We sell outdoor knives through hunting shops and by mail, only in markets where self-opening knives are lawful. Customers keep asking for a traditional folding pocket knife that opens at the press of a button, and we have none.

1. Volume and cost: 1,000 a year, at a workshop cost of no more than €90 each. Special tooling must pay for itself within the first year.
2. Carrying: it must go into our present belt pouch, which is 120 mm long, 38 mm high and 24 mm thick inside. Mass no more than 120 g.
3. Blade: at least 75 mm beyond the handle when open, pointed, for dressing game and camp work. The owner must be able to sharpen it on a plain stone.
4. Opening: one press of the thumb opens the blade fully and locks it. The button takes no more than 25 N, even after a season without oil.
5. Closed: the point lies at least 1 mm inside the end of the handle, and the edge touches nothing. A separate safety stops the button from working in the pocket.
6. Open: it carries 80 N of cutting force at mid blade, and 50 N against the back of the blade at the tip without folding. No play in the folding direction; no more than 1 mm of side shake at the tip.
7. Closing: the lock is released by something other than the opening button, with no more than 40 N.
8. Life: 5,000 openings. It is used outdoors in the wet; our customers wipe and oil their knives.
9. Looks: the old hunting style, with a dark horn look and bright metal that needs no plating.

The maker will be a small cutlery workshop with milling, turning, grinding, presses, polishing and bench fitters. It can buy in laser and water-jet cutting, casting, moulding, heat treatment, plating, springs, wire, sheet and standard fasteners.

The designer's answer:

**What the pouch and the hand allow**

The pouch gives me 120 mm. I take a 108 mm handle with the pivot 10 mm behind its nose. The blade's tip reaches 96.6 mm from the pivot. Folded, it stops 1.4 mm short of the butt; open, it stands 86.6 mm beyond the handle.

Two loads size the lock. Cutting with 80 N at mid blade acts 53.3 mm from the pivot, so the moment is 4.3 N·m. A 50 N push on the back at the tip gives 50 × 96.6 = 4.8 N·m, and it tries to fold the blade onto the fingers. That is the worse case.

The handle is a sandwich: two 1 mm brass liners 2.5 mm apart, with bolsters and scales 5 mm high at the crown outside them. The blade, its lock and its opening spring share the gap. The button's mechanism and the safety lie under the front scale, with the catch reaching forward under the bolster.

**Opening at one press**

The blade needs a hard push at the start and can coast afterwards. A coil spring round the pivot is the first candidate. For 300 N·mm it needs 1.4 mm wire at about 1,100 MPa, and on a 6.4 mm mean diameter three turns unwind in only 27 degrees. Five turns push through 45 degrees but stack 7 mm high. The bolster would have to rise to about 8 mm, a 3 mm lump that spoils the line of an old-style handle.

A long leaf uses space that is already there, between the folded edge and the spine. Its tip bears on the blunt heel of the tang, 15 mm from the pivot. I estimate 20 N at 12 mm of deflection, so it stores 20 × 12 / 2 = 120 mJ. It pushes for roughly the first 44 degrees. The leaf tapers from 2.1 to 1.1 mm and is 2.3 mm thick. At 0.7 of its length from the tip it is 1.67 mm wide, and the stress there is about 900 MPa, which spring steel at 46 HRC should stand for 5,000 openings.

A 2 mm pin in a hole in the tang holds the blade closed. It sits 7.4 mm from the pivot, so it carries 20 × 15 / 7.4 = 41 N sideways and rubs on both the tang and the liner. If the thumb pressed straight on that pin, it would need 82 N times the friction, plus about 8 N of return spring: 28 N at a friction of 0.24. That is over the limit.

So I use a rocker, 11 mm from axle to pin and 20.5 mm from axle to button. The force becomes 8 + 44 × friction: 12 N at 0.10, 19 N at 0.24 and 23 N at 0.35, which I take for a dry knife. With the axle 2 mm nearer the button, a dry one would take 28 N. The button moves 2.4 mm. The pin goes 1.0 mm into the tang and clears it by 0.27 mm. Rocker and pin are milled in one from O1 tool steel and hardened.

The safety is a flat slide under the front scale. Pushed 4 mm forward, its nose lies under the rocker's button end and keeps the pin at least 0.7 mm in the tang. Friction can hold a half-pressed button down: at 0.24 it has 44 × 0.24 = 11 N against the spring's 8 N. The rocker's end is 0.9 mm above the liner when the pin is about to leave the tang, so the ramp on the slide's nose starts at 0.7 mm and lifts the button from any depth. A ramp only 0.6 mm high would start at 1.9 mm and catch only a button that is nearly home. A sprung finger clicks past a steel pin midway and holds the slide at either end of the throw.

**Holding it open**

The catch pin could lock the open blade too, which would save a mechanism. At 7.4 mm from the pivot it would carry 4,830 / 7.4 = 653 N, and in a 1 mm brass liner that is 326 MPa of bearing pressure. The slot would soon be dented, and the opening button would also be the closing one, which the brief forbids.

Instead the backspring locks the blade. A nub on the tang rises into a window in the spring's head, and the metal ahead of the window wedges between nub and shoulder. The push at the tip puts 4,830 / 8.25 = 585 N on the nub. The window is 2.6 mm wide for a 2.42 mm blade, so a head as wide as the channel would have no cheeks left. I make the head 4 mm wide, with 0.7 mm cheeks, and notch the liners for it.

The shoulder leans 3 degrees, so the head seats without play. The wedge holds if friction exceeds tan 1.5° = 0.026. The nub's face is square, so that a load on the spine doesn't cam the head out.

The price of the wedge is precision: 0.01 mm on a face moves the seat by 0.01 / tan 3° = 0.19 mm, and there is only 1.3 mm of nub. The faces are ground after hardening, and the fitter stones the head's end where needed.

The pull goes along the spring into a 2 mm phosphor bronze pin at 585 / (2 × 3.14) = 93 MPa in shear; half-hard wire yields at about 200 MPa. A second pin, in a short slot, only stops the spring from turning, so a little movement in the quench does no harm.

A wire ring through an eye on the head releases the lock. It lies along the spine in the pouch and can't be mistaken for the button. The liners' notches stop the head at about 30 N, where the leaf sees some 680 MPa, so a hard pull can't set the spring.

**Making a thousand**

Blanking dies and moulds would not pay at this number. Blade, backspring, leaf, liners, return spring and slide are laser cut. Blade, backspring and leaf are ground after hardening. O1 at about 57 HRC takes an edge on a plain stone; it will rust if neglected, which the brief's wiping and oiling allows for.

Bolsters, ring, button and knob are nickel silver, bright without plating. The scales are horn-coloured acetate, milled from pressed plate. Real horn must be sorted and matched, and the cost limit decides against it; the bench will still call it horn. Hollowing the front scale leaves about 0.9 mm of skin at the thinnest place, which keeps the handle slim. Samples must show that it stands a hard grip, or the crown has to rise. Pins, rivets and axle are cut from bought wire.

**Putting it together**

Heat comes first: the bolsters are soldered to the liners before any acetate is near. The return spring and slide pins are riveted to the front liner, the rocker, with the button already riveted on, slides in under the bolster, and the axle goes through two ears bent up from the liner. The front scale follows with the safety already in it.

The ring is closed in the backspring's eye and silver-soldered on its far side, with the eye kept cool. The leaf's root slips sideways into the backspring. The backspring goes onto the front half with its two pins, then the blade and stop pin, then the rear half. The tang is pushed up against the backspring, the pivot pin goes in, and the through pins are peened, with a shim at the pivot to keep 0.08 mm for the blade.

**Against the brief**

- Cost: not costed. Hours and bought parts have to be added up against €90 before release, and fixtures against what they save in the first year. Laser cutting, acetate, wire pins and the absence of dies serve it; hand fitting of the lock works against it.
- Pouch: met. 108 mm long, about 32 mm high with the ring lying down, and about 19 mm thick over ring and button.
- Mass: met by estimate, 107 g; to be weighed.
- Blade: met, 86.6 mm. Sharpening is to be tried on a plain stone.
- Full opening: to be tested. I estimate that locking takes 65 mJ oiled and 110 mJ dry out of about 120, so a dry knife has little in hand. If one stops short, the backspring must be made softer.
- Button force: met by estimate when oiled, 12 to 19 N. Dry, it isn't shown: about 23 N rests on a guessed friction of 0.35, and 0.39 already takes 25 N. A half-pressed button may still stay down, and not only when dry, and a knock could then free the blade. Both call for less load on the catch before release, say by moving it farther from the pivot, which takes a larger tang for the pin to ride on. Pushing the safety on lifts the button again; how hard a push that takes on a dry knife is to be tried on samples.
- Closed: met. The point is 1.4 mm inside, the heel lands on a stop pin that keeps the edge off the springs, and the slide blocks the rocker.
- Open loads: to be tested. The push at the tip leaves the pin plenty in hand, but cutting puts the thin backspring in compression, which I want to see on samples.
- Play: missed in the folding direction. The wedge takes up its own play, but the 0.03 mm of clearance at the pivot still shows as 0.03 × 96.6 / 8.25 = 0.35 mm at the tip. The pivot must be fitted more closely before release, until no play is felt and the blade still swings freely. Even 0.01 mm would leave 0.12 mm at the tip, so how closely the pin can fit once it is peened has to be worked out on samples. Side shake at the tip is 2 × 0.08 × 95 / 17 = 0.9 mm from one side to the other. That is inside the limit only while the play at the tang stays under 0.09 mm, so it has to be measured on every knife.
- Lock release: to be tested. I expect 22 N with the head at rest, but one that has snapped in hard may take more than 40 N. In that case the shoulder must lean more.
- Life: to be tested, in the wet too, since no cloth reaches the steel parts under the front scale.
- Looks: met, with a horn-coloured handle and unplated nickel silver. The steel that shows, pivot heads included, stays bright only if wiped and oiled.

The pivot's closer fit is not in the model yet; it still has the 0.03 mm.

design.py (build123d, millimetres) builds the pieces and their assembly, and ends with product, the parts list, where each made piece names the folder of its shop programs. Its other words: bodies: what moves as one, the first standing still; joins: how the copies of a body hold; joints: a tree, each at 0 in the pose drawn; after: joints that move first; holds_by: the pair that keeps a setting, or hand, or load; flexible: thin and springy; stops: copies that meet at the end of a range; followers: pushed along until they touch; springs: their two ends; order: each copy with the way it comes from, and how far; show: about six seconds of the product at work; stands: false if it is held, hung or bolted down; set: formed after fitting; slack: loose by nature, but captive; limbs: a latch, tab or flap that bends as part of its piece; yearly: how many are made in a year; spec: the ratings, loads, sizes and flows of such a product.

FILE: design.py
"""Horn-handled hunter's folding knife with push button, sliding safety and ring-pull lock."""
from functools import cache
from math import atan2, cos, degrees, radians, tan

from build123d import *

# The pivot is the origin, x runs to the butt and y to the spine. Heights (_H) count from a liner's outer face.

# Handle
NOSE_X, BUTT_X, SEAM_X = -10, 98, 7.5
SPINE_Y, NOSE_TOP_Y = 10.8, 10.1
BELLY = [(-12, -6.7), (7, -7.3), (20, -7.8), (35, -9.3), (49, -10.4), (62, -9.8), (75, -9.3), (86, -10.7), (93, -13.6), (101, -19)]
BUTT_R = 90
BUTT_CENTRE = (BUTT_X - BUTT_R, -7.5)
CORNER_R = 0.6
CHANNEL, LINER_T = 2.5, 1
CROWN_H, CROWN_OVERHANG, CROWN_SECTIONS = 5, 0.3, 17
NOSE_H, NOSE_SLOPE_X, NOSE_R, BUTT_H = 0.8, -2.5, 20, 1.4

# Pins
PIVOT_D, PIVOT_PLAY, PIVOT_HEAD_D, PIVOT_HEAD_T, PIVOT_SEAT_H = 3, 0.03, 3.5, 1, CROWN_H - 0.7
PIN_D, PIN_HOLE, PIN_HEAD_D, PIN_HEAD_T, PIN_SINK_D = 2, 2.05, 2.4, 1.1, 2.8
MIDDLE_PIN, BUTT_PIN, SPINE_PIN = (50, 8.9), (90, 1), (15.5, 8.9)
BELLY_PINS = [(15.5, -4.1), (47.5, -6.4)]
THROUGH_PINS, SCALE_PINS = [MIDDLE_PIN, BUTT_PIN], [SPINE_PIN, *BELLY_PINS]
BUTT_SLOT_L = 2.45  # in the backspring, along the line of its two pins, so that the quench may move their pitch
PIN_LINE = degrees(atan2(BUTT_PIN[1] - MIDDLE_PIN[1], BUTT_PIN[0] - MIDDLE_PIN[0]))

# Blade, drawn closed
AJAR, SWING = 48, 180
BLADE_T = CHANNEL - 0.08
SHOULDER, CLIP, CLIP_R, TIP = (4.8, -11.8), (42.5, -13.6), 400, (96.6, -8.2)
KICK, CHOIL, CHOIL_R = (16.8, 5.7), (17.6, 3.5), 0.6
EDGE_Y, EDGE_STRAIGHT_X, EDGE_BELLY = 3.5, 55, (79.5, 0.9)
PLUNGE_X, PLUNGE_LEAN = 17.4, 9
FLAT_ANGLE, EDGE_ANGLE, EDGE_LAND = 4.4, 18, 0.3
SWEDGE_START, SWEDGE_R, SWEDGE_ANGLE, SWEDGE_LAND = (28, -14.1), 700, 38, 0.6
TANG_R, NUB_FACE_X, NUB_Y, NUB_W, RAMP_FOOT = 7.3, 1, 8.9, 1, 42
ROOT_R, KICK_LEAN = 0.5, 5.55
LOCK_LEAN = 3  # the leaning shoulder and the square nub form a self-locking wedge, which the head fills without play
SEAT_ROOM = 0.8  # between the locked head and a flat on the tang, more than the spring can sink
STOP_D, STOP_HOLE, STOP_REACH, STOP_L = 1.5, 1.55, 11.5, CHANNEL + 2 * LINER_T - 0.3
STOP_PIN = tuple(Vector(STOP_REACH, TANG_R + STOP_D / 2).rotate(Axis.Z, -KICK_LEAN))[:2]

# Backspring and ring; the head and the leaf are sized as they lie with the blade locked open
RING_D, RING_WIRE, RING_LEAN = 17, 2.2, 12
RING_R = (RING_D - RING_WIRE) / 2
EYE_R, EYE_HOLE, EYE_SETBACK = 2.4, 2.9, 0.2
EYE = (-SHOULDER[0] + EYE_SETBACK + EYE_R, 12.6)
HEAD_W, HEAD_TOP_Y, HEAD_END_X, HEAD_R, SOLE_Y = 4, 10.3, 5.2, 0.8, TANG_R + 0.3
HEAD_PAD = [(NOSE_X, HEAD_TOP_Y), (HEAD_END_X, HEAD_TOP_Y), (HEAD_END_X + HEAD_TOP_Y, 0), (NOSE_X, 0)]
WINDOW_L, WINDOW_W, WINDOW_R, WINDOW_RELIEF = 2.8, 2.6, 0.15, 0.5
NOTCH = (-5.2, 6, 8.8, 14)  # in the liners, for the head
LOCK_SEAT, LOCK_LIFT = 0.85, 3.2  # degrees from free: locked, and pulled to its stop
LEAF_UNDERSIDE = [(8, SOLE_Y), (11.5, 8.3), (26, 8.5), (44, 8.5)]
BACK_UNDERSIDE, BACK_BLEND = [(48.5, 7.1), (74, 7.1)], 5
BUTT_BLOCK = [(90, -1.2), (100, -7)]
BACK_FREE_X = MIDDLE_PIN[0] - 2 * PIN_D
LOCK_HINGE = Vector(BACK_FREE_X, MIDDLE_PIN[1])

# Kick spring
LEAF_ROOT, LEAF_TIP, LEAF_BOW = (84, 5.2), (15, -5.6), 3.1
LEAF_ROOT_W, LEAF_TIP_W, LEAF_T = 2.1, 1.1, 2.3  # the tip is wide enough not to burn under the laser
LEAF_WAIST = 0.15  # narrower than a straight taper at mid length, which evens the stress
LEAF_HINGE, LEAF_SWING = (62, 4.3), 15
KEY_L, KEY_W, KEY_D, KEY_FLARE, LIP_W = 8, 3.4, 4.6, 6, 1.9
KEY_PLAY, KEY_EYE_PLAY = 0.02, 0.3  # between the ground flanks, and round the eye
KEY_EYE = (LEAF_ROOT[0] + KEY_L, LEAF_ROOT[1])

# Rocker, drawn with the catch pin riding on the tang
BUTTON_X, ROCKER_Y = 38.5, 2.5
BUTTON_D, BUTTON_HOLE, BUTTON_SIDE, BUTTON_DOME, BUTTON_BLEND = 8, 8.8, 2.4, 2.2, 1.5
SHANK_D, SHANK_HOLE, SHANK_HEAD_D = 1.45, 1.5, 2
CATCH_X, CATCH_D, CATCH_LEAD = 7, 2, 0.2
GUIDE, GUIDE_L, GUIDE_W = (CATCH_X + 0.1, ROCKER_Y), 2.7, CATCH_D + 0.1  # the liner's slot, which leads the pin to its hole
TANG_CATCH, CATCH_HOLE = (7.05, 2.2), 3  # the pin drops in before the kick meets the stop pin
AXLE_X, AXLE_H, AXLE_D, AXLE_HOLE = 18, 1.6, 1, 1.05
ROCKER_W, ROCKER_NOSE_X, HEEL_X, TOE_X = 3, 5.3, 36, 42
BELLY_H, TOE_H, SEAT_H, ROCKER_NOSE_H, ROCKER_H = 0.5, 0.9, 2.1, 2.4, 2.9
CAUGHT, PRESSED = -5.2, 1.4
TANG_H = -LINER_T - (CHANNEL - BLADE_T) / 2
CHIN_H = round((AXLE_X - ROCKER_NOSE_X) * tan(radians(-CAUGHT)), 2)
EAR_GAP, EAR_R, EAR_H, EAR_BEND_R, EAR_RELIEF = ROCKER_W + 0.3, 1.5, 2.8, 0.8, 0.7
AXLE_L = EAR_GAP + 2 * LINER_T
BEND_K = 0.38
EAR_FOOT = EAR_GAP / 2 - EAR_BEND_R
EAR_BEND = radians(90) * (EAR_BEND_R + BEND_K * LINER_T)
EAR_REACH = EAR_FOOT + EAR_BEND + EAR_H - EAR_BEND_R

# Return spring
STRIP_T, STRIP_W, STRIP_Y = 0.7, 3.5, 4.45
STRIP_TIP_X, STRIP_BEND_X, STRIP_END_X, STRIP_BEND_R, STRIP_DIP_X = 40.5, 80, 87, 5, 50
STRIP_RISE = degrees((TOE_H - STRIP_T) / (STRIP_BEND_X - STRIP_TIP_X))
STRIP_OVERBEND = 9.5  # degrees further than it is drawn; it holds the latched button up with 5 N
RIVETS = [(82.2, STRIP_Y), (85.2, STRIP_Y)]
RIVET_D, RIVET_HOLE, RIVET_HEAD_D, RIVET_HEAD_T = 1.2, 1.25, 2, 0.5

# Safety, drawn off
KNOB, KNOB_D, KNOB_SIDE, KNOB_DOME, KNOB_BLEND, THROW = (69, 0.9), 5, 0.9, 0.9, 0.8, 4
SLOT_W = 1.2  # a little over the finest cutter
TONGUE_L, TONGUE_W, TENON_D, TENON_HOLE, TENON_HEAD_D = 4.4, 1, 0.95, 1, 1.5
KNOB_H = CROWN_H + 0.25
SLIDE_T, SLIDE_W, SLIDE_NOSE_X, SLIDE_END_X = 2.5, 3, BUTTON_X + BUTTON_D / 2 + 0.4, 80
RAMP_H, RAMP_ANGLE = 1.8, 40  # starts below the rocker's toe as the pin leaves the tang
POST_D, POST_H, POST_LEAD = 2, SLIDE_T - 0.1, 0.3
FINGER_ROOT_X, FINGER_W, FINGER_GAP, FINGER_FOOT = 51, 1.2, POST_D + 0.2, 3
LUG_X, LUG_R, LUG_LIFT, LUG_L = 77, 3, 0.8, 4.8
SLIDE_Y = KNOB[1] - SLIDE_W / 2
FINGER_Y = SLIDE_Y - FINGER_GAP - FINGER_W
POSTS = [(x, SLIDE_Y - POST_D / 2) for x in (FINGER_ROOT_X + POST_D, LUG_X - THROW / 2)]

# Hollows under the front scale and bolster
ROOM, HOLLOW_R = 0.3, 0.8
ROCKER_ROOM_H, EAR_ROOM_H, STRIP_ROOM_H, SLIDE_ROOM_H = 3.8, EAR_H + ROOM, 3.1, SLIDE_T + 0.2


def span(x0, y0, x1, y1, radius=0, mode=Mode.ADD):
    """A rectangle between two corners, in the open sketch."""
    with Locations(((x0 + x1) / 2, (y0 + y1) / 2)):
        if radius:
            RectangleRounded(abs(x1 - x0), abs(y1 - y0), radius, mode=mode)
        else:
            Rectangle(abs(x1 - x0), abs(y1 - y0), mode=mode)


def corners(sketch, *points):
    return [sketch.vertices().sort_by_distance((*p, 0))[0] for p in points]


def bore(places, d):
    with Locations(*places):
        Cylinder(d / 2, 40, mode=Mode.SUBTRACT)


def sink(places, d, z, mode=Mode.SUBTRACT):
    """A 90 degree cone, d across at z, that narrows upward."""
    with Locations(*[(*p, z) for p in places]):
        Cone(d / 2, d / 4, d / 4, align=(Align.CENTER, Align.CENTER, Align.MIN), mode=mode)


def rod(d, z0, z1, at=(0, 0), mode=Mode.ADD):
    with Locations((*at, (z0 + z1) / 2)):
        Cylinder(d / 2, abs(z1 - z0), mode=mode)


@cache
def handle_outline():
    with BuildSketch() as outline:
        with BuildLine():
            Spline(*BELLY)
            Polyline(BELLY[-1], (BELLY[-1][0], SPINE_Y), (SEAM_X, SPINE_Y), (BELLY[0][0], NOSE_TOP_Y), BELLY[0])
        make_face()
        span(NOSE_X, -30, BUTT_X + 1, 30, mode=Mode.INTERSECT)
        with Locations(BUTT_CENTRE):
            add(Face(Wire.make_circle(BUTT_R)), rotation=180, mode=Mode.INTERSECT)
        fillet([v for v in outline.vertices() if abs(v.X - SEAM_X) > 1], CORNER_R)
    return outline.sketch


@cache
def crown():
    """Bolster and scale form one oval, sloped at the nose and bevelled at the butt."""
    belly = Edge.make_spline([Vector(p) for p in BELLY])
    with BuildPart() as side:
        for k in range(CROWN_SECTIONS):
            x, y, _ = belly @ (k / (CROWN_SECTIONS - 1))
            with BuildSketch(Plane.YZ.offset(x)), Locations(((SPINE_Y + y) / 2, 0)):
                Ellipse((SPINE_Y - y) / 2 + CROWN_OVERHANG, CROWN_H)
        loft()
        extrude(handle_outline(), CROWN_H + 1, dir=(0, 0, 1), mode=Mode.INTERSECT)
        with BuildSketch(Plane.XZ):
            with BuildLine():
                slope = RadiusArc((NOSE_X - 0.2, NOSE_H - 0.2), (NOSE_SLOPE_X + 0.5, CROWN_H + 0.1), NOSE_R)
                Polyline(slope @ 1, (NOSE_X - 0.2, CROWN_H + 2), slope @ 0)
            make_face()
        extrude(amount=20, both=True, mode=Mode.SUBTRACT)
        with Locations((*BUTT_CENTRE, BUTT_H)):
            Cone(BUTT_R + CROWN_H, BUTT_R - CROWN_H, 2 * CROWN_H, rotation=(0, 0, 180), mode=Mode.INTERSECT)
    return side.part


@cache
def skin(at):
    """Height of the crown at a pin, and the way it faces across the handle."""
    point, normal = max(crown().find_intersection_points(Axis((*at, 0), (0, 0, 1))), key=lambda hit: hit[0].Z)
    return round(point.Z, 2), (0, normal.Y, normal.Z)


def rocker_room():
    with BuildSketch() as room:
        span(ROCKER_NOSE_X - 2 * ROOM, ROCKER_Y - ROCKER_W / 2 - ROOM, TOE_X + 2 * ROOM, ROCKER_Y + ROCKER_W / 2 + ROOM, HOLLOW_R)
    return room.sketch


def ear_room():
    """Its walls keep the axle in the ears."""
    with BuildSketch() as room, Locations((AXLE_X, ROCKER_Y)):
        RectangleRounded(2 * (EAR_R + HOLLOW_R), AXLE_L + 2 * ROOM, HOLLOW_R)
    return room.sketch


def strip_room():
    with BuildSketch() as room:
        span(BUTTON_X, STRIP_Y - STRIP_W / 2 - ROOM, STRIP_END_X + 2 * ROOM, STRIP_Y + STRIP_W / 2 + ROOM, HOLLOW_R)
    return room.sketch


def slide_room():
    """Clears the slide over its throw, and the finger as it springs out."""
    with BuildSketch() as room:
        span(BUTTON_X, SLIDE_Y - ROOM, SLIDE_END_X + 1, STRIP_Y, HOLLOW_R)
        span(FINGER_ROOT_X - FINGER_FOOT - THROW - 1, FINGER_Y - ROOM, SLIDE_END_X + 1, KNOB[1], HOLLOW_R)
        span(FINGER_ROOT_X + POST_D, FINGER_Y - LUG_LIFT - ROOM, SLIDE_END_X + 1, KNOB[1], HOLLOW_R)
    return room.sketch


def safety_slot():
    """Its ends stop the knob's tongue."""
    with BuildSketch() as slot, Locations((KNOB[0] - THROW / 2, KNOB[1])):
        SlotOverall(TONGUE_L + THROW, SLOT_W)
    return slot.sketch


@cache
def plain_bolster():
    with BuildPart() as bolster:
        add(crown())
        split(bisect_by=Plane.YZ.offset(SEAM_X), keep=Keep.BOTTOM)
        bore([(0, 0)], PIVOT_D)
        rod(PIVOT_HEAD_D, PIVOT_SEAT_H, CROWN_H + 1, mode=Mode.SUBTRACT)
    return bolster.part


def make_front_bolster():
    with BuildPart() as bolster:
        add(plain_bolster())
        extrude(rocker_room(), ROCKER_ROOM_H, mode=Mode.SUBTRACT)
    return bolster.part


def make_rear_bolster():
    with BuildPart() as bolster:
        mirror(plain_bolster(), Plane.XY)
    return bolster.part


@cache
def plain_scale():
    with BuildPart() as scale:
        add(crown())
        split(bisect_by=Plane.YZ.offset(SEAM_X))
        bore(THROUGH_PINS + SCALE_PINS, PIN_HOLE)
        for at in THROUGH_PINS + SCALE_PINS:
            rod(PIN_HEAD_D, skin(at)[0] - PIN_HEAD_T, CROWN_H + 1, at, Mode.SUBTRACT)
    return scale.part


def make_front_scale():
    with BuildPart() as scale:
        add(plain_scale())
        extrude(rocker_room(), ROCKER_ROOM_H, mode=Mode.SUBTRACT)
        extrude(ear_room(), EAR_ROOM_H, mode=Mode.SUBTRACT)
        extrude(strip_room(), STRIP_ROOM_H, mode=Mode.SUBTRACT)
        extrude(slide_room(), SLIDE_ROOM_H, mode=Mode.SUBTRACT)
        extrude(safety_slot(), CROWN_H + 1, mode=Mode.SUBTRACT)
        bore([(BUTTON_X, ROCKER_Y)], BUTTON_HOLE)
    return scale.part


def make_rear_scale():
    with BuildPart() as scale:
        mirror(plain_scale(), Plane.XY)
    return scale.part


def sprung(points, angle=0):
    """Where points of the locked backspring lie when it is bent by this angle from free."""
    return [tuple(LOCK_HINGE + (Vector(p) - LOCK_HINGE).rotate(Axis.Z, LOCK_SEAT - angle))[:2] for p in points]


def head_pad(angle=0):
    """The backspring is wider than the channel inside this outline; its rear end slopes at 45 degrees."""
    with BuildSketch() as pad:
        Polygon(*sprung(HEAD_PAD[::-1], angle), align=None)
    return pad.sketch


@cache
def liner_outline():
    """Notched for the backspring's head; the notch's overhanging end stops the ring's pull."""
    with BuildSketch() as notch:
        span(*NOTCH, HOLLOW_R)
        add(head_pad(LOCK_LIFT), mode=Mode.INTERSECT)
    with BuildSketch() as outline:
        add(handle_outline())
        add(notch.sketch, mode=Mode.SUBTRACT)
        fillet(corners(outline, (NOTCH[0], SPINE_Y), (HEAD_END_X, SPINE_Y)), 0.2)
    return outline.sketch


@cache
def plain_liner():
    """The middle pin locates and the butt pin has play, both in reamed holes; the scale pins are countersunk on the blade's side."""
    with BuildPart() as liner:
        extrude(liner_outline(), LINER_T, dir=(0, 0, -1))
        bore([(0, 0)], PIVOT_D)
        bore([MIDDLE_PIN], PIN_D)
        bore([STOP_PIN], STOP_HOLE)
        bore([BUTT_PIN, *SCALE_PINS], PIN_HOLE)
        sink(SCALE_PINS, PIN_SINK_D, -LINER_T)
    return liner.part


def make_rear_liner():
    with BuildPart() as liner:
        mirror(plain_liner(), Plane.XY)
    return liner.part


def ear_blanks(margin=0):
    """Both ears as they lie flat; with a margin, the D-shaped windows that they leave."""
    with BuildSketch() as ears, Locations((AXLE_X, ROCKER_Y)):
        SlotOverall(2 * (EAR_REACH + margin), 2 * (EAR_R + margin), rotation=90)
        Rectangle(4 * EAR_R, 2 * EAR_FOOT, mode=Mode.SUBTRACT)
    return ears.sketch


def strip_window():
    """The return spring's tip dips into it when the button is pressed."""
    with BuildSketch() as window:
        span(STRIP_TIP_X - 2 * ROOM, STRIP_Y - STRIP_W / 2 - ROOM, STRIP_DIP_X, STRIP_Y + STRIP_W / 2 + ROOM, HOLLOW_R)
    return window.sketch


def make_front_liner():
    with BuildPart() as ears:
        with BuildSketch(Plane.YZ):
            span(-AXLE_L / 2, -LINER_T, AXLE_L / 2, 3 * EAR_H, EAR_BEND_R + LINER_T)
            span(-EAR_GAP / 2, 0, EAR_GAP / 2, 2 * EAR_H, EAR_BEND_R, Mode.SUBTRACT)
        extrude(amount=EAR_R, both=True)
        with BuildSketch(Plane.XZ), Locations((0, -EAR_H)):
            SlotOverall(4 * EAR_H, 2 * EAR_R, rotation=90)
        extrude(amount=AXLE_L, both=True, mode=Mode.INTERSECT)
        bore([Location((0, 0, AXLE_H), (90, 0, 0))], AXLE_HOLE)
    with BuildPart() as liner:
        add(plain_liner())
        extrude(ear_blanks(EAR_RELIEF), -LINER_T, mode=Mode.SUBTRACT)
        with Locations((AXLE_X, ROCKER_Y)):
            add(ears.part)
        with BuildSketch():
            add(strip_window())
            with Locations(GUIDE):
                RectangleRounded(GUIDE_L, GUIDE_W, CATCH_D / 2)
        extrude(amount=-LINER_T, mode=Mode.SUBTRACT)
        bore(RIVETS + POSTS, RIVET_HOLE)
        sink(RIVETS + POSTS, RIVET_HEAD_D, -LINER_T)
    return liner.part


def cutting_edge(start_x, run_out=0):
    with BuildLine() as edge:
        straight = Line((start_x, EDGE_Y), (EDGE_STRAIGHT_X, EDGE_Y))
        belly = TangentArc(straight @ 1, EDGE_BELLY, tangent=straight % 1)
        point = TangentArc(belly @ 1, TIP, tangent=belly % 1)
        if run_out:
            Line(TIP, point @ 1 + (point % 1) * run_out)
    return edge.wire()


def swedge_edge():
    with BuildLine() as edge:
        Line(SWEDGE_START, CLIP)
        RadiusArc(CLIP, TIP, SWEDGE_R)
    return edge.wire()


def nub_face(y):
    """A point on the nub's face when the blade is open. It is square, so a load on the spine doesn't cam the head out."""
    return NUB_FACE_X, y


def shoulder_face(y):
    """A point on the shoulder when the blade is open."""
    return -SHOULDER[0] - (y + SHOULDER[1]) * tan(radians(LOCK_LEAN)), y


def folded(*points):
    return [(-x, -y) for x, y in points]


def blade_outline():
    """Round tang with the ramped lock nub and a relief at its foot, shoulder, clip point, choil and kick."""
    heel, notch = (CHOIL[0] + CHOIL_R, EDGE_Y), (CHOIL[0] - CHOIL_R, EDGE_Y)
    nub = folded(nub_face(0), tuple(Vector(TANG_R, 0).rotate(Axis.Z, RAMP_FOOT))[:2], (NUB_FACE_X + NUB_W, NUB_Y - 0.2), nub_face(NUB_Y))
    with BuildSketch() as outline:
        with BuildLine():
            add(cutting_edge(heel[0]))
            RadiusArc(TIP, CLIP, -CLIP_R)
            Polyline(CLIP, SHOULDER, *folded(shoulder_face(0)), Vector(0, TANG_R).rotate(Axis.Z, -KICK_LEAN), KICK, notch)
            ThreePointArc(notch, (CHOIL[0], EDGE_Y - 0.8 * CHOIL_R), heel)
        make_face()
        Circle(TANG_R)
        Polygon(*nub, align=None)
        with Locations(*folded((NUB_FACE_X - 0.9 * ROOT_R, TANG_R - 0.2))):
            Circle(ROOT_R, mode=Mode.SUBTRACT)
        span(ROOT_R - NUB_FACE_X, SEAT_ROOM - SOLE_Y, SHOULDER[0] - 2 * ROOT_R, -SOLE_Y, mode=Mode.SUBTRACT)
        fillet(corners(outline, KICK), 0.3)
        fillet(corners(outline, (SHOULDER[0], -SHOULDER[0]), nub[2]), ROOT_R)
    return outline.sketch

def make_blade():
    start, width = PLUNGE_X - 5, 15
    hone = EDGE_LAND / 2 / (tan(radians(EDGE_ANGLE)) - tan(radians(FLAT_ANGLE)))
    with BuildPart() as bevel:  # a flat grind and the honed edge, from the leaning plunge line to the tip
        with BuildSketch(Plane.YZ.offset(start)), Locations((EDGE_Y, 0)):
            Polygon((1, -tan(radians(EDGE_ANGLE))), (1, BLADE_T), (-width, BLADE_T),
                    (-width, EDGE_LAND / 2 + width * tan(radians(FLAT_ANGLE))), (-hone, hone * tan(radians(EDGE_ANGLE))), align=None)
        sweep(path=cutting_edge(start, 2))
        split(bisect_by=Plane((PLUNGE_X, EDGE_Y), z_dir=Vector(1, 0).rotate(Axis.Z, -PLUNGE_LEAN)))
    with BuildPart() as swedge:  # a blunt facet on the back, widest at the clip's corner
        back, rise = swedge_edge(), tan(radians(SWEDGE_ANGLE))
        with BuildSketch(Plane(back @ 0, x_dir=(back % 0).rotate(Axis.Z, 90), z_dir=back % 0)), Locations((0, SWEDGE_LAND / 2)):
            Polygon((-0.2, -0.2 * rise), (2, 2 * rise), (-0.2, 2 * rise), align=None)
        sweep(path=back, transition=Transition.RIGHT)
    with BuildPart() as blade:
        extrude(blade_outline(), BLADE_T / 2, both=True)
        lifted = bevel.part.translate((0, 0, 0.01))  # the edge is 0.02 across
        add([lifted, lifted.mirror(Plane.XY)], mode=Mode.SUBTRACT)
        add([swedge.part, swedge.part.mirror(Plane.XY)], mode=Mode.SUBTRACT)
        bore([(0, 0)], PIVOT_D)
        bore([TANG_CATCH], CATCH_HOLE)
    return blade.part

def spring_key(width, eye_d):
    """The kick spring's root, or its seat in the backspring. The flanks aim the leaf, and the eye keeps it from sliding out."""
    x, y = LEAF_ROOT
    with BuildSketch() as key:
        span(x, y - width / 2, KEY_EYE[0], y + width / 2)
        with Locations(KEY_EYE):
            Circle(eye_d / 2)
    return key.sketch


def backspring_outline():
    """Drawn free. The head presses on the tang, and wedges between shoulder and nub when the blade is open."""
    root_x, root_y = LEAF_ROOT
    top = sprung([(2 * HEAD_END_X, SPINE_Y), (HEAD_END_X, HEAD_TOP_Y), shoulder_face(HEAD_TOP_Y)])
    sole, *leaf = sprung([shoulder_face(SOLE_Y), *LEAF_UNDERSIDE])
    mouth = [(root_x, root_y + KEY_W / 2 + 3 * ROOM), (root_x, root_y - KEY_W / 2 - LIP_W)]
    with BuildSketch() as outline:
        Polygon(sole, *leaf, *BACK_UNDERSIDE, *mouth, *BUTT_BLOCK, (BUTT_BLOCK[-1][0], SPINE_Y), (MIDDLE_PIN[0], SPINE_Y), *top, align=None)
        add(handle_outline(), mode=Mode.INTERSECT)
        span(EYE[0] - EYE_R, NUB_Y, EYE[0] + EYE_R, EYE[1])
        with Locations(EYE):
            Circle(EYE_R)
        fillet(corners(outline, leaf[1], leaf[-1]), BACK_BLEND)
        fillet(corners(outline, sole, (EYE[0] + EYE_R, HEAD_TOP_Y)), HEAD_R)
        add(spring_key(KEY_W, KEY_D), mode=Mode.SUBTRACT)
    return outline.sketch


def window_plane():
    """Under the middle of the nub's window, and square to its front wall."""
    foot, top = map(Vector, sprung([nub_face(SOLE_Y - 1), nub_face(NUB_Y)]))
    wall = Plane(foot, x_dir=(top - foot).rotate(Axis.Z, -90), z_dir=top - foot)
    return wall.shift_origin(foot + wall.x_dir * WINDOW_L / 2)


def window_outline():
    """The nub bears on the front wall, a pad between two reliefs in which the grinding pin runs out."""
    with BuildSketch() as window:
        RectangleRounded(WINDOW_L, WINDOW_W, WINDOW_R)
        with Locations((-WINDOW_L / 2, 0)), GridLocations(0, WINDOW_W - WINDOW_RELIEF, 1, 2):
            SlotOverall(2 * WINDOW_RELIEF, WINDOW_RELIEF)
    return window.sketch


def make_backspring():
    """Its pinned end spaces the liners, its leaf is as thin as the blade, and its wide head has a window for the nub."""
    with BuildPart() as head:
        with BuildSketch():
            add(backspring_outline())
            add(head_pad(), mode=Mode.INTERSECT)
        extrude(amount=HEAD_W / 2, both=True)
    with BuildPart() as spring:
        extrude(backspring_outline(), CHANNEL / 2, both=True)
        with BuildSketch(Plane.XZ):
            for side in (1, -1):
                span(NOSE_X, side * BLADE_T / 2, BACK_FREE_X + 1, side * CHANNEL)
        extrude(amount=20, both=True, mode=Mode.SUBTRACT)
        add(head.part)
        with BuildSketch(window_plane()):
            add(window_outline())
        extrude(amount=SPINE_Y, mode=Mode.SUBTRACT)
        with BuildSketch(), Locations(BUTT_PIN):
            RectangleRounded(BUTT_SLOT_L, PIN_HOLE, PIN_D / 2, rotation=PIN_LINE)
        extrude(amount=CHANNEL, both=True, mode=Mode.SUBTRACT)
        bore([MIDDLE_PIN], PIN_D)
        bore([EYE], EYE_HOLE)
    return spring.part


def make_stop_pin():
    """The kick lands on it and keeps the edge off the springs. It stands in both liners, shut in by the scales."""
    with BuildPart() as pin:
        Cylinder(STOP_D / 2, STOP_L)
    return pin.part


def kick_spring_outline():
    """A tapered leaf, drawn free."""
    root, tip = Vector(LEAF_ROOT), Vector(LEAF_TIP)
    at_root, at_tip = Vector(0, LEAF_ROOT_W / 2), Vector(0, LEAF_TIP_W / 2)
    with BuildSketch() as outline:
        with BuildLine():
            SagittaArc(root + at_root, tip + at_tip, -LEAF_BOW + LEAF_WAIST / 2)
            ThreePointArc(tip + at_tip, tip - (LEAF_TIP_W / 2, 0), tip - at_tip)
            SagittaArc(tip - at_tip, root - at_root, LEAF_BOW + LEAF_WAIST / 2)
            Line(root - at_root, root + at_root)
        make_face()
        add(spring_key(KEY_W - KEY_PLAY, KEY_D - KEY_EYE_PLAY))
        with Locations(root):
            Ellipse(KEY_FLARE, KEY_W / 2 - KEY_PLAY)  # blends the root into the leaf
        fillet(corners(outline, *[(root.X - KEY_FLARE + 1, root.Y + way * LEAF_ROOT_W / 2) for way in (1, -1)]), BACK_BLEND)
    return outline.sketch


def make_kick_spring():
    """Its root slips sideways into the backspring's seat without spreading it, and the liners shut it in."""
    with BuildPart() as spring:
        extrude(kick_spring_outline(), LEAF_T / 2, both=True)
    return spring.part


def make_pull_ring():
    """Closed through the eye; its butt joint is silver-soldered on the far side and dressed smooth."""
    with BuildPart() as ring:
        Torus(RING_R, RING_WIRE / 2)
    return ring.part


def rocker_profile():
    """The nose lands on the liner when the pin is home, the heel when the button is pressed."""
    heel_h = (HEEL_X - AXLE_X) * tan(radians(PRESSED))
    with BuildSketch() as profile:
        Polygon((ROCKER_NOSE_X, CHIN_H), (CATCH_X + 5, CHIN_H), (AXLE_X - 2, BELLY_H), (AXLE_X + 2, BELLY_H),
                (HEEL_X, heel_h), (HEEL_X + 1.2, TOE_H), (TOE_X, TOE_H), (TOE_X, SEAT_H),
                (BUTTON_X - BUTTON_D / 2 - 1, SEAT_H), (AXLE_X + 2, ROCKER_H), (AXLE_X - 2, ROCKER_H),
                (CATCH_X + CATCH_D, ROCKER_NOSE_H), (ROCKER_NOSE_X, ROCKER_NOSE_H), align=None)
    return profile.sketch


def make_rocker():
    with BuildPart() as rocker:
        with BuildSketch(Plane.XZ):
            add(rocker_profile())
        extrude(amount=ROCKER_W / 2, both=True)
        bore([Location((AXLE_X, 0, AXLE_H), (90, 0, 0))], AXLE_HOLE)
        rod(CATCH_D, TANG_H, CHIN_H, (CATCH_X, 0))
        chamfer(rocker.edges().sort_by(Axis.Z)[0], CATCH_LEAD)
        bore([(BUTTON_X, 0)], SHANK_HOLE)
        sink([(BUTTON_X, 0)], SHANK_HEAD_D, TOE_H)
    return rocker.part


def make_rocker_axle():
    with BuildPart() as axle:
        Cylinder(AXLE_D / 2, AXLE_L)
    return axle.part


def cap_half(d, side, dome, blend):
    with BuildSketch() as half:
        with BuildLine():
            Polyline((d / 2, side), (d / 2, 0), (0, 0), (0, side + dome))
            TangentArc((0, side + dome), (d / 2, side), tangent=(1, 0))
        make_face()
        fillet(corners(half, (d / 2, side)), blend)
    return half.sketch


def cap(*sizes):
    with BuildPart() as part:
        with BuildSketch(Plane.XZ):
            add(cap_half(*sizes))
        revolve(axis=Axis.Z)
    return part.part


def make_button():
    with BuildPart() as button:
        add(cap(BUTTON_D, BUTTON_SIDE, BUTTON_DOME, BUTTON_BLEND))
        rod(SHANK_D, TOE_H - SEAT_H, 0)
        sink([(0, 0)], SHANK_HEAD_D, TOE_H - SEAT_H, Mode.ADD)
    return button.part


def make_return_spring():
    with BuildPart() as spring:
        with BuildSketch(Plane.XZ.offset(-STRIP_Y)):
            with BuildLine():
                under = FilletPolyline((STRIP_END_X, 0), (STRIP_BEND_X, 0), (STRIP_TIP_X, TOE_H - STRIP_T), radius=STRIP_BEND_R + STRIP_T)
                upper = FilletPolyline((STRIP_END_X, STRIP_T), (STRIP_BEND_X, STRIP_T), (STRIP_TIP_X, TOE_H), radius=STRIP_BEND_R)
                Line(under @ 0, upper @ 0)
                Line(under @ 1, upper @ 1)
            make_face()
        extrude(amount=STRIP_W / 2, both=True)
        bore(RIVETS, RIVET_HOLE)
    return spring.part


def make_spring_rivet():
    with BuildPart() as rivet:
        rod(RIVET_D, -LINER_T, STRIP_T)
        rod(RIVET_HEAD_D, STRIP_T, STRIP_T + RIVET_HEAD_T)
        fillet(rivet.edges().sort_by(Axis.Z)[-1], 0.3)
        sink([(0, 0)], RIVET_HEAD_D, -LINER_T, Mode.ADD)
    return rivet.part


def make_slide_pin():
    """The slide's fork runs on two of them, and its lug snaps past the rear one."""
    with BuildPart() as pin:
        rod(POST_D, 0, POST_H)
        chamfer(pin.edges().sort_by(Axis.Z)[-1], POST_LEAD)
        rod(RIVET_D, -LINER_T, 0)
        sink([(0, 0)], RIVET_HEAD_D, -LINER_T, Mode.ADD)
    return pin.part


def slide_outline():
    """The nose goes under the rocker's toe. The finger is drawn free; its lug presses on the rear pin at both ends of the throw."""
    with BuildSketch() as lug:
        with Locations((LUG_X, SLIDE_Y - POST_D + LUG_LIFT - LUG_R)):
            Circle(LUG_R)
        span(LUG_X - LUG_R, FINGER_Y + FINGER_W - 0.1, LUG_X + LUG_R, SLIDE_Y, mode=Mode.INTERSECT)
    with BuildSketch() as outline:
        span(SLIDE_NOSE_X, SLIDE_Y, SLIDE_END_X, SLIDE_Y + SLIDE_W, 0.3)
        span(FINGER_ROOT_X - FINGER_FOOT, FINGER_Y, LUG_X + LUG_L / 2 + ROOM, KNOB[1], 0.3)
        with Locations((LUG_X, SLIDE_Y - FINGER_GAP / 2)):
            SlotOverall(2 * (LUG_X - FINGER_ROOT_X), FINGER_GAP, mode=Mode.SUBTRACT)
        add(lug.sketch)
    return outline.sketch


def make_safety_slide():
    """The ramp on its nose lifts a half-pressed button from any depth."""
    with BuildPart() as slide:
        extrude(slide_outline(), SLIDE_T)
        with Locations(Location((SLIDE_NOSE_X, KNOB[1], SLIDE_T - RAMP_H), (0, -RAMP_ANGLE, 0))):
            Box(2 * SLIDE_W, 2 * SLIDE_W, SLIDE_T, align=(Align.CENTER, Align.CENTER, Align.MIN), mode=Mode.SUBTRACT)
        bore([KNOB], TENON_HOLE)
        sink([KNOB], TENON_HEAD_D, 0)
    return slide.part


def make_safety_knob():
    with BuildPart() as knob:
        with Locations((0, 0, KNOB_H)):
            add(cap(KNOB_D, KNOB_SIDE, KNOB_DOME, KNOB_BLEND))
        with BuildSketch(Plane.XY.offset(SLIDE_T)):
            SlotOverall(TONGUE_L, TONGUE_W)
        extrude(amount=KNOB_H - SLIDE_T)
        rod(TENON_D, 0, SLIDE_T)
        sink([(0, 0)], TENON_HEAD_D, 0, Mode.ADD)
    return knob.part


def make_pivot_pin():
    seat = CHANNEL / 2 + LINER_T + PIVOT_SEAT_H
    with BuildPart() as pin:
        rod(PIVOT_D - PIVOT_PLAY, 0, seat)
        rod(PIVOT_HEAD_D, seat, seat + PIVOT_HEAD_T)
        fillet(pin.edges().sort_by(Axis.Z)[-1], 0.4)
        mirror(about=Plane.XY)
    return pin.part


def handle_pin(at, through):
    """Peened flush into the horn; a scale pin's foot fills the liner's countersink."""
    base = CHANNEL / 2 + LINER_T if through else LINER_T
    height, normal = skin(at)
    with BuildPart() as pin:
        rod(PIN_D, 0, base + height)
        rod(PIN_HEAD_D, base + height - PIN_HEAD_T, base + height + 1)
        split(bisect_by=Plane((0, 0, base + height), z_dir=normal), keep=Keep.BOTTOM)
        if through:
            mirror(about=Plane.XY)
        else:
            sink([(0, 0)], PIN_SINK_D, 0, Mode.ADD)
    return pin.part


def make_middle_pin():
    return handle_pin(MIDDLE_PIN, True)


def make_butt_pin():
    return handle_pin(BUTT_PIN, True)


def make_scale_pin():
    return handle_pin(BELLY_PINS[0], False)


def make_short_scale_pin():
    return handle_pin(SPINE_PIN, False)


MID = RING_R * cos(radians(RING_LEAN)) + RING_WIRE / 2
FRONT, REAR = MID + CHANNEL / 2 + LINER_T, MID - CHANNEL / 2 - LINER_T
INNER_FACES = [Location((0, 0, MID + CHANNEL / 2)), Location((0, 0, MID - CHANNEL / 2), (0, 180, 0))]

if __name__ == "__main__":
    scale_pin, short_scale_pin, spring_rivet, slide_pin = make_scale_pin(), make_short_scale_pin(), make_spring_rivet(), make_slide_pin()
    assembly = Compound(children=[
        Location((0, 0, REAR)) * make_rear_liner(),  # Rear liner-1
        Location((0, 0, REAR)) * make_rear_bolster(),  # Rear bolster-1
        Location((0, 0, REAR)) * make_rear_scale(),  # Rear scale-1
        Location((0, 0, FRONT)) * make_front_liner(),  # Front liner-1
        Location((0, 0, FRONT)) * make_front_bolster(),  # Front bolster-1
        Location((0, 0, FRONT)) * make_front_scale(),  # Front scale-1
        Location((0, 0, MID), (0, 0, -AJAR)) * make_blade(),  # Blade-1
        Location((0, 0, MID)) * make_backspring(),  # Backspring-1
        Location((0, 0, MID)) * make_kick_spring(),  # Kick spring-1
        Location((EYE[0] + RING_R - 0.1, EYE[1], MID), (90 + RING_LEAN, 0, 0)) * make_pull_ring(),  # Pull ring-1
        Location((0, ROCKER_Y, FRONT)) * make_rocker(),  # Rocker-1
        Location((BUTTON_X, ROCKER_Y, FRONT + SEAT_H)) * make_button(),  # Button-1
        Location((AXLE_X, ROCKER_Y, FRONT + AXLE_H), (90, 0, 0)) * make_rocker_axle(),  # Rocker axle-1
        Location((0, 0, FRONT)) * make_return_spring(),  # Return spring-1
        *[Location((*at, FRONT)) * spring_rivet for at in RIVETS],  # Spring rivet
        *[Location((*at, FRONT)) * slide_pin for at in POSTS],  # Slide pin
        Location((0, 0, FRONT)) * make_safety_slide(),  # Safety slide-1
        Location((*KNOB, FRONT)) * make_safety_knob(),  # Safety knob-1
        Location((0, 0, MID)) * make_pivot_pin(),  # Pivot pin-1
        Location((*STOP_PIN, MID)) * make_stop_pin(),  # Stop pin-1
        Location((*MIDDLE_PIN, MID)) * make_middle_pin(),  # Middle pin-1
        Location((*BUTT_PIN, MID)) * make_butt_pin(),  # Butt pin-1
        *[Location(at) * face * scale_pin for face in INNER_FACES for at in BELLY_PINS],  # Scale pin
        *[Location(SPINE_PIN) * face * short_scale_pin for face in INNER_FACES],  # Short scale pin
    ])

CLOSED, OPEN = AJAR, AJAR - SWING
FRONT_PINS = ["Scale pin-1", "Scale pin-2", "Short scale pin-1"]
REAR_PINS = ["Scale pin-3", "Scale pin-4", "Short scale pin-2"]
ABOVE, BELOW = {"from": [0, 0, 1], "travel": 20}, {"from": [0, 0, -1], "travel": 20}
HORN = {"material": "acetate", "finish": "#54432a plastic"}
BRASS = {"material": "brass C260", "finish": "brass"}
NICKEL_SILVER = {"material": "nickel silver", "finish": "nickel silver"}
SPRING = {"material": "spring steel", "finish": "steel"}
RIVET_STEEL = {"material": "cold-heading steel C10C", "finish": "steel"}

product = {
    "name": "Horn-handled ring-pull folding knife",
    "yearly": 1000,
    "pieces": {
        "Blade": {"folder": "blade", "material": "tool steel O1", "finish": "polished steel"},
        "Backspring": {"folder": "backspring", **SPRING},
        "Kick spring": {"folder": "kick_spring", **SPRING},
        "Pull ring": {"folder": "pull_ring", **NICKEL_SILVER, "set": True},
        "Front liner": {"folder": "front_liner", **BRASS},
        "Rear liner": {"folder": "rear_liner", **BRASS},
        "Front bolster": {"folder": "front_bolster", **NICKEL_SILVER},
        "Rear bolster": {"folder": "rear_bolster", **NICKEL_SILVER},
        "Front scale": {"folder": "front_scale", **HORN},
        "Rear scale": {"folder": "rear_scale", **HORN},
        "Rocker": {"folder": "rocker", "material": "tool steel O1", "finish": "steel"},
        "Rocker axle": {"folder": "rocker_axle", **SPRING},
        "Button": {"folder": "button", **NICKEL_SILVER, "set": True},
        "Return spring": {"folder": "return_spring", **SPRING, "flexible": True},
        "Spring rivet": {"folder": "spring_rivet", **BRASS, "set": True},
        "Safety slide": {"folder": "safety_slide", **SPRING},
        "Slide pin": {"folder": "slide_pin", **RIVET_STEEL, "set": True},
        "Safety knob": {"folder": "safety_knob", **NICKEL_SILVER, "set": True},
        "Pivot pin": {"folder": "pivot_pin", **RIVET_STEEL, "set": True},
        "Middle pin": {"folder": "middle_pin", "material": "phosphor bronze", "finish": "bronze", "set": True},  # takes the blade's thrust
        "Stop pin": {"folder": "stop_pin", **SPRING},
        "Butt pin": {"folder": "butt_pin", **BRASS, "set": True},
        "Scale pin": {"folder": "scale_pin", **BRASS, "set": True},
        "Short scale pin": {"folder": "short_scale_pin", **BRASS, "set": True},
    },
    "bodies": {
        "handle": [],
        "blade": ["Blade-1"],
        "rocker": ["Rocker-1", "Button-1"],
        "slide": ["Safety slide-1", "Safety knob-1"],
        "ring": ["Pull ring-1"],
    },
    "joins": [
        ["Front bolster-1", "Front liner-1", "solder"],  # soft solder
        ["Rear bolster-1", "Rear liner-1", "solder"],
        ["Button-1", "Rocker-1", "stake"],
        *[[f"Slide pin-{n}", "Front liner-1", "stake"] for n in (1, 2)],
        ["Safety knob-1", "Safety slide-1", "stake"],
        *[["Pivot pin-1", f"{side} bolster-1", "stake"] for side in ("Front", "Rear")],  # peened over a shim that keeps the blade's side play
        *[[pin, f"{side} scale-1", "stake"] for pin in ("Middle pin-1", "Butt pin-1") for side in ("Front", "Rear")],
        *[[pin, piece, "stake"] for pin in FRONT_PINS for piece in ("Front scale-1", "Front liner-1")],
        *[[pin, piece, "stake"] for pin in REAR_PINS for piece in ("Rear scale-1", "Rear liner-1")],
        *[[f"Spring rivet-{n}", piece, "stake"] for n in (1, 2) for piece in ("Return spring-1", "Front liner-1")],
    ],
    "limbs": [  # each leaf bends along its length
        {"name": "lock", "of": "Backspring-1", "box": [[NOSE_X, 0, -CHANNEL], [BACK_FREE_X, 20, CHANNEL]],
         "at": [LOCK_HINGE.X, LOCK_HINGE.Y, MID], "axis": [0, 0, -1], "range": [0, LOCK_LIFT]},
        {"name": "kick", "of": "Kick spring-1", "box": [[0, -10, -CHANNEL], [LEAF_HINGE[0], 10, CHANNEL]],
         "at": [*LEAF_HINGE, MID], "axis": [0, 0, -1], "range": [0, LEAF_SWING]},
        {"name": "detent", "of": "Safety slide-1", "box": [[POSTS[0][0], FINGER_Y - 1, -1], [SLIDE_END_X, POSTS[0][1], SLIDE_T + 1]],
         "at": [POSTS[0][0], FINGER_Y + FINGER_W / 2, FRONT + SLIDE_T / 2], "axis": [0, 0, -1], "range": [0, 2.1]},
    ],

    "joints": [
        {"name": "blade", "type": "hinge", "on": "handle", "moves": "blade", "at": [0, 0, MID], "axis": [0, 0, 1],
         "range": [OPEN, CLOSED], "holds_by": ["Backspring-1", "Blade-1"]},
        {"name": "button", "type": "hinge", "on": "handle", "moves": "rocker", "at": [AXLE_X, ROCKER_Y, FRONT + AXLE_H], "axis": [0, 1, 0],
         "range": [CAUGHT, PRESSED], "after": {"blade": CLOSED}},
        {"name": "safety", "type": "slide", "on": "handle", "moves": "slide", "at": [*KNOB, FRONT], "axis": [-1, 0, 0],
         "range": [0, THROW], "after": {"blade": CLOSED, "button": CAUGHT}, "holds_by": ["Safety slide-1", "Slide pin-2"]},
        {"name": "ring", "type": "hinge", "on": "lock", "moves": "ring", "at": [*EYE, MID], "axis": [0, 0, 1], "slack": True},
    ],
    "followers": [
        {"joint": "lock", "between": ["lock", "Blade-1"], "toward": -1},  # the nub's ramp lifts it; out of the wedge only the ring does
        {"joint": "kick", "between": ["kick", "Blade-1"], "toward": -1},
        {"joint": "detent", "between": ["detent", "Slide pin-2"], "toward": -1},
    ],
    "stops": [
        {"joint": "blade", "at": OPEN, "between": ["Blade-1", "lock"]},
        {"joint": "blade", "at": CLOSED, "between": ["Blade-1", "Stop pin-1"]},
        {"joint": "lock", "at": LOCK_LIFT, "between": ["lock", "Front liner-1"]},
        {"joint": "button", "at": CAUGHT, "between": ["Rocker-1", "Front liner-1"]},
        {"joint": "button", "at": PRESSED, "between": ["Rocker-1", "Front liner-1"]},
        {"joint": "safety", "at": 0, "between": ["Safety knob-1", "Front scale-1"]},
        {"joint": "safety", "at": THROW, "between": ["Safety knob-1", "Front scale-1"]},
    ],
    "springs": [{"copy": "Return spring-1", "from": ["handle", [STRIP_END_X, STRIP_Y, FRONT]], "to": ["rocker", [STRIP_TIP_X, STRIP_Y, FRONT + TOE_H]]}],

    "order": [
        {"group": "rocker", "steps": [{"put": ["Rocker-1"]}, {"put": ["Button-1"], **ABOVE}]},
        {"group": "safety", "steps": [{"put": ["Front scale-1"]}, {"put": ["Safety slide-1"], **BELOW}, {"put": ["Safety knob-1"], **ABOVE}]},
        {"group": "front", "steps": [
            {"put": ["Front liner-1"]},
            {"put": ["Front bolster-1"], **ABOVE},
            {"put": ["Return spring-1"], **ABOVE},
            {"put": ["Spring rivet-1", "Spring rivet-2", "Slide pin-1", "Slide pin-2"], **ABOVE},
            {"put": ["@rocker"], "path": [[0, 0, 0.02 - TANG_H], [4, 0, 0], [0, 0, 15]]},
            {"put": ["Rocker axle-1"], "from": [0, 1, 0], "travel": 15},
            {"put": ["@safety"], **ABOVE},
            {"put": FRONT_PINS, **ABOVE}]},
        {"group": "back", "steps": [
            {"put": ["Backspring-1"]},
            {"put": ["Pull ring-1"], "from": [0, 1, 0], "travel": 10},
            {"put": ["Kick spring-1"], **ABOVE}]},
        {"group": "rear", "steps": [
            {"put": ["Rear liner-1"]},
            {"put": ["Rear bolster-1"], **BELOW},
            {"put": ["Rear scale-1"], **BELOW},
            {"put": REAR_PINS, **BELOW}]},
        {"put": ["@front"]},
        {"put": ["@back"], "path": [[0, 0, -1], [0, 3, 0], [0, 0, -20]]},
        {"put": ["Butt pin-1", "Middle pin-1"], **BELOW},  # they guide the rear half on, and are peened last
        {"put": ["Blade-1", "Stop pin-1"], **BELOW},
        {"put": ["@rear"], **BELOW},
        {"put": ["Pivot pin-1"], **BELOW},  # the tang is pushed up to its place, which preloads the backspring
    ],
    "show": [
        {"move": {"blade": CLOSED}, "seconds": 0.8},
        {"move": {"button": CAUGHT}, "seconds": 0.2},
        {"move": {"safety": THROW}, "seconds": 0.6},
        {"move": {"safety": 0}, "seconds": 0.6},
        {"move": {"button": PRESSED}, "seconds": 0.4},
        {"move": {"blade": OPEN}, "seconds": 0.6},
        {"move": {"button": 0}, "seconds": 0.5},
        {"move": {"ring": 90}, "seconds": 0.7},
        {"move": {"lock": LOCK_LIFT}, "seconds": 0.3},
        {"move": {"blade": 0}, "seconds": 1.2},
        {"move": {"ring": 0}, "seconds": 0.5},
    ],
    "stands": False,  # held in the hand
    "spec": {"loads": [{"joint": "blade", "newtons": 100}, {"joint": "button", "newtons": 50},
                       {"on": "Pull ring-1", "newtons": 50, "way": [0, 1, 0]}]},
}
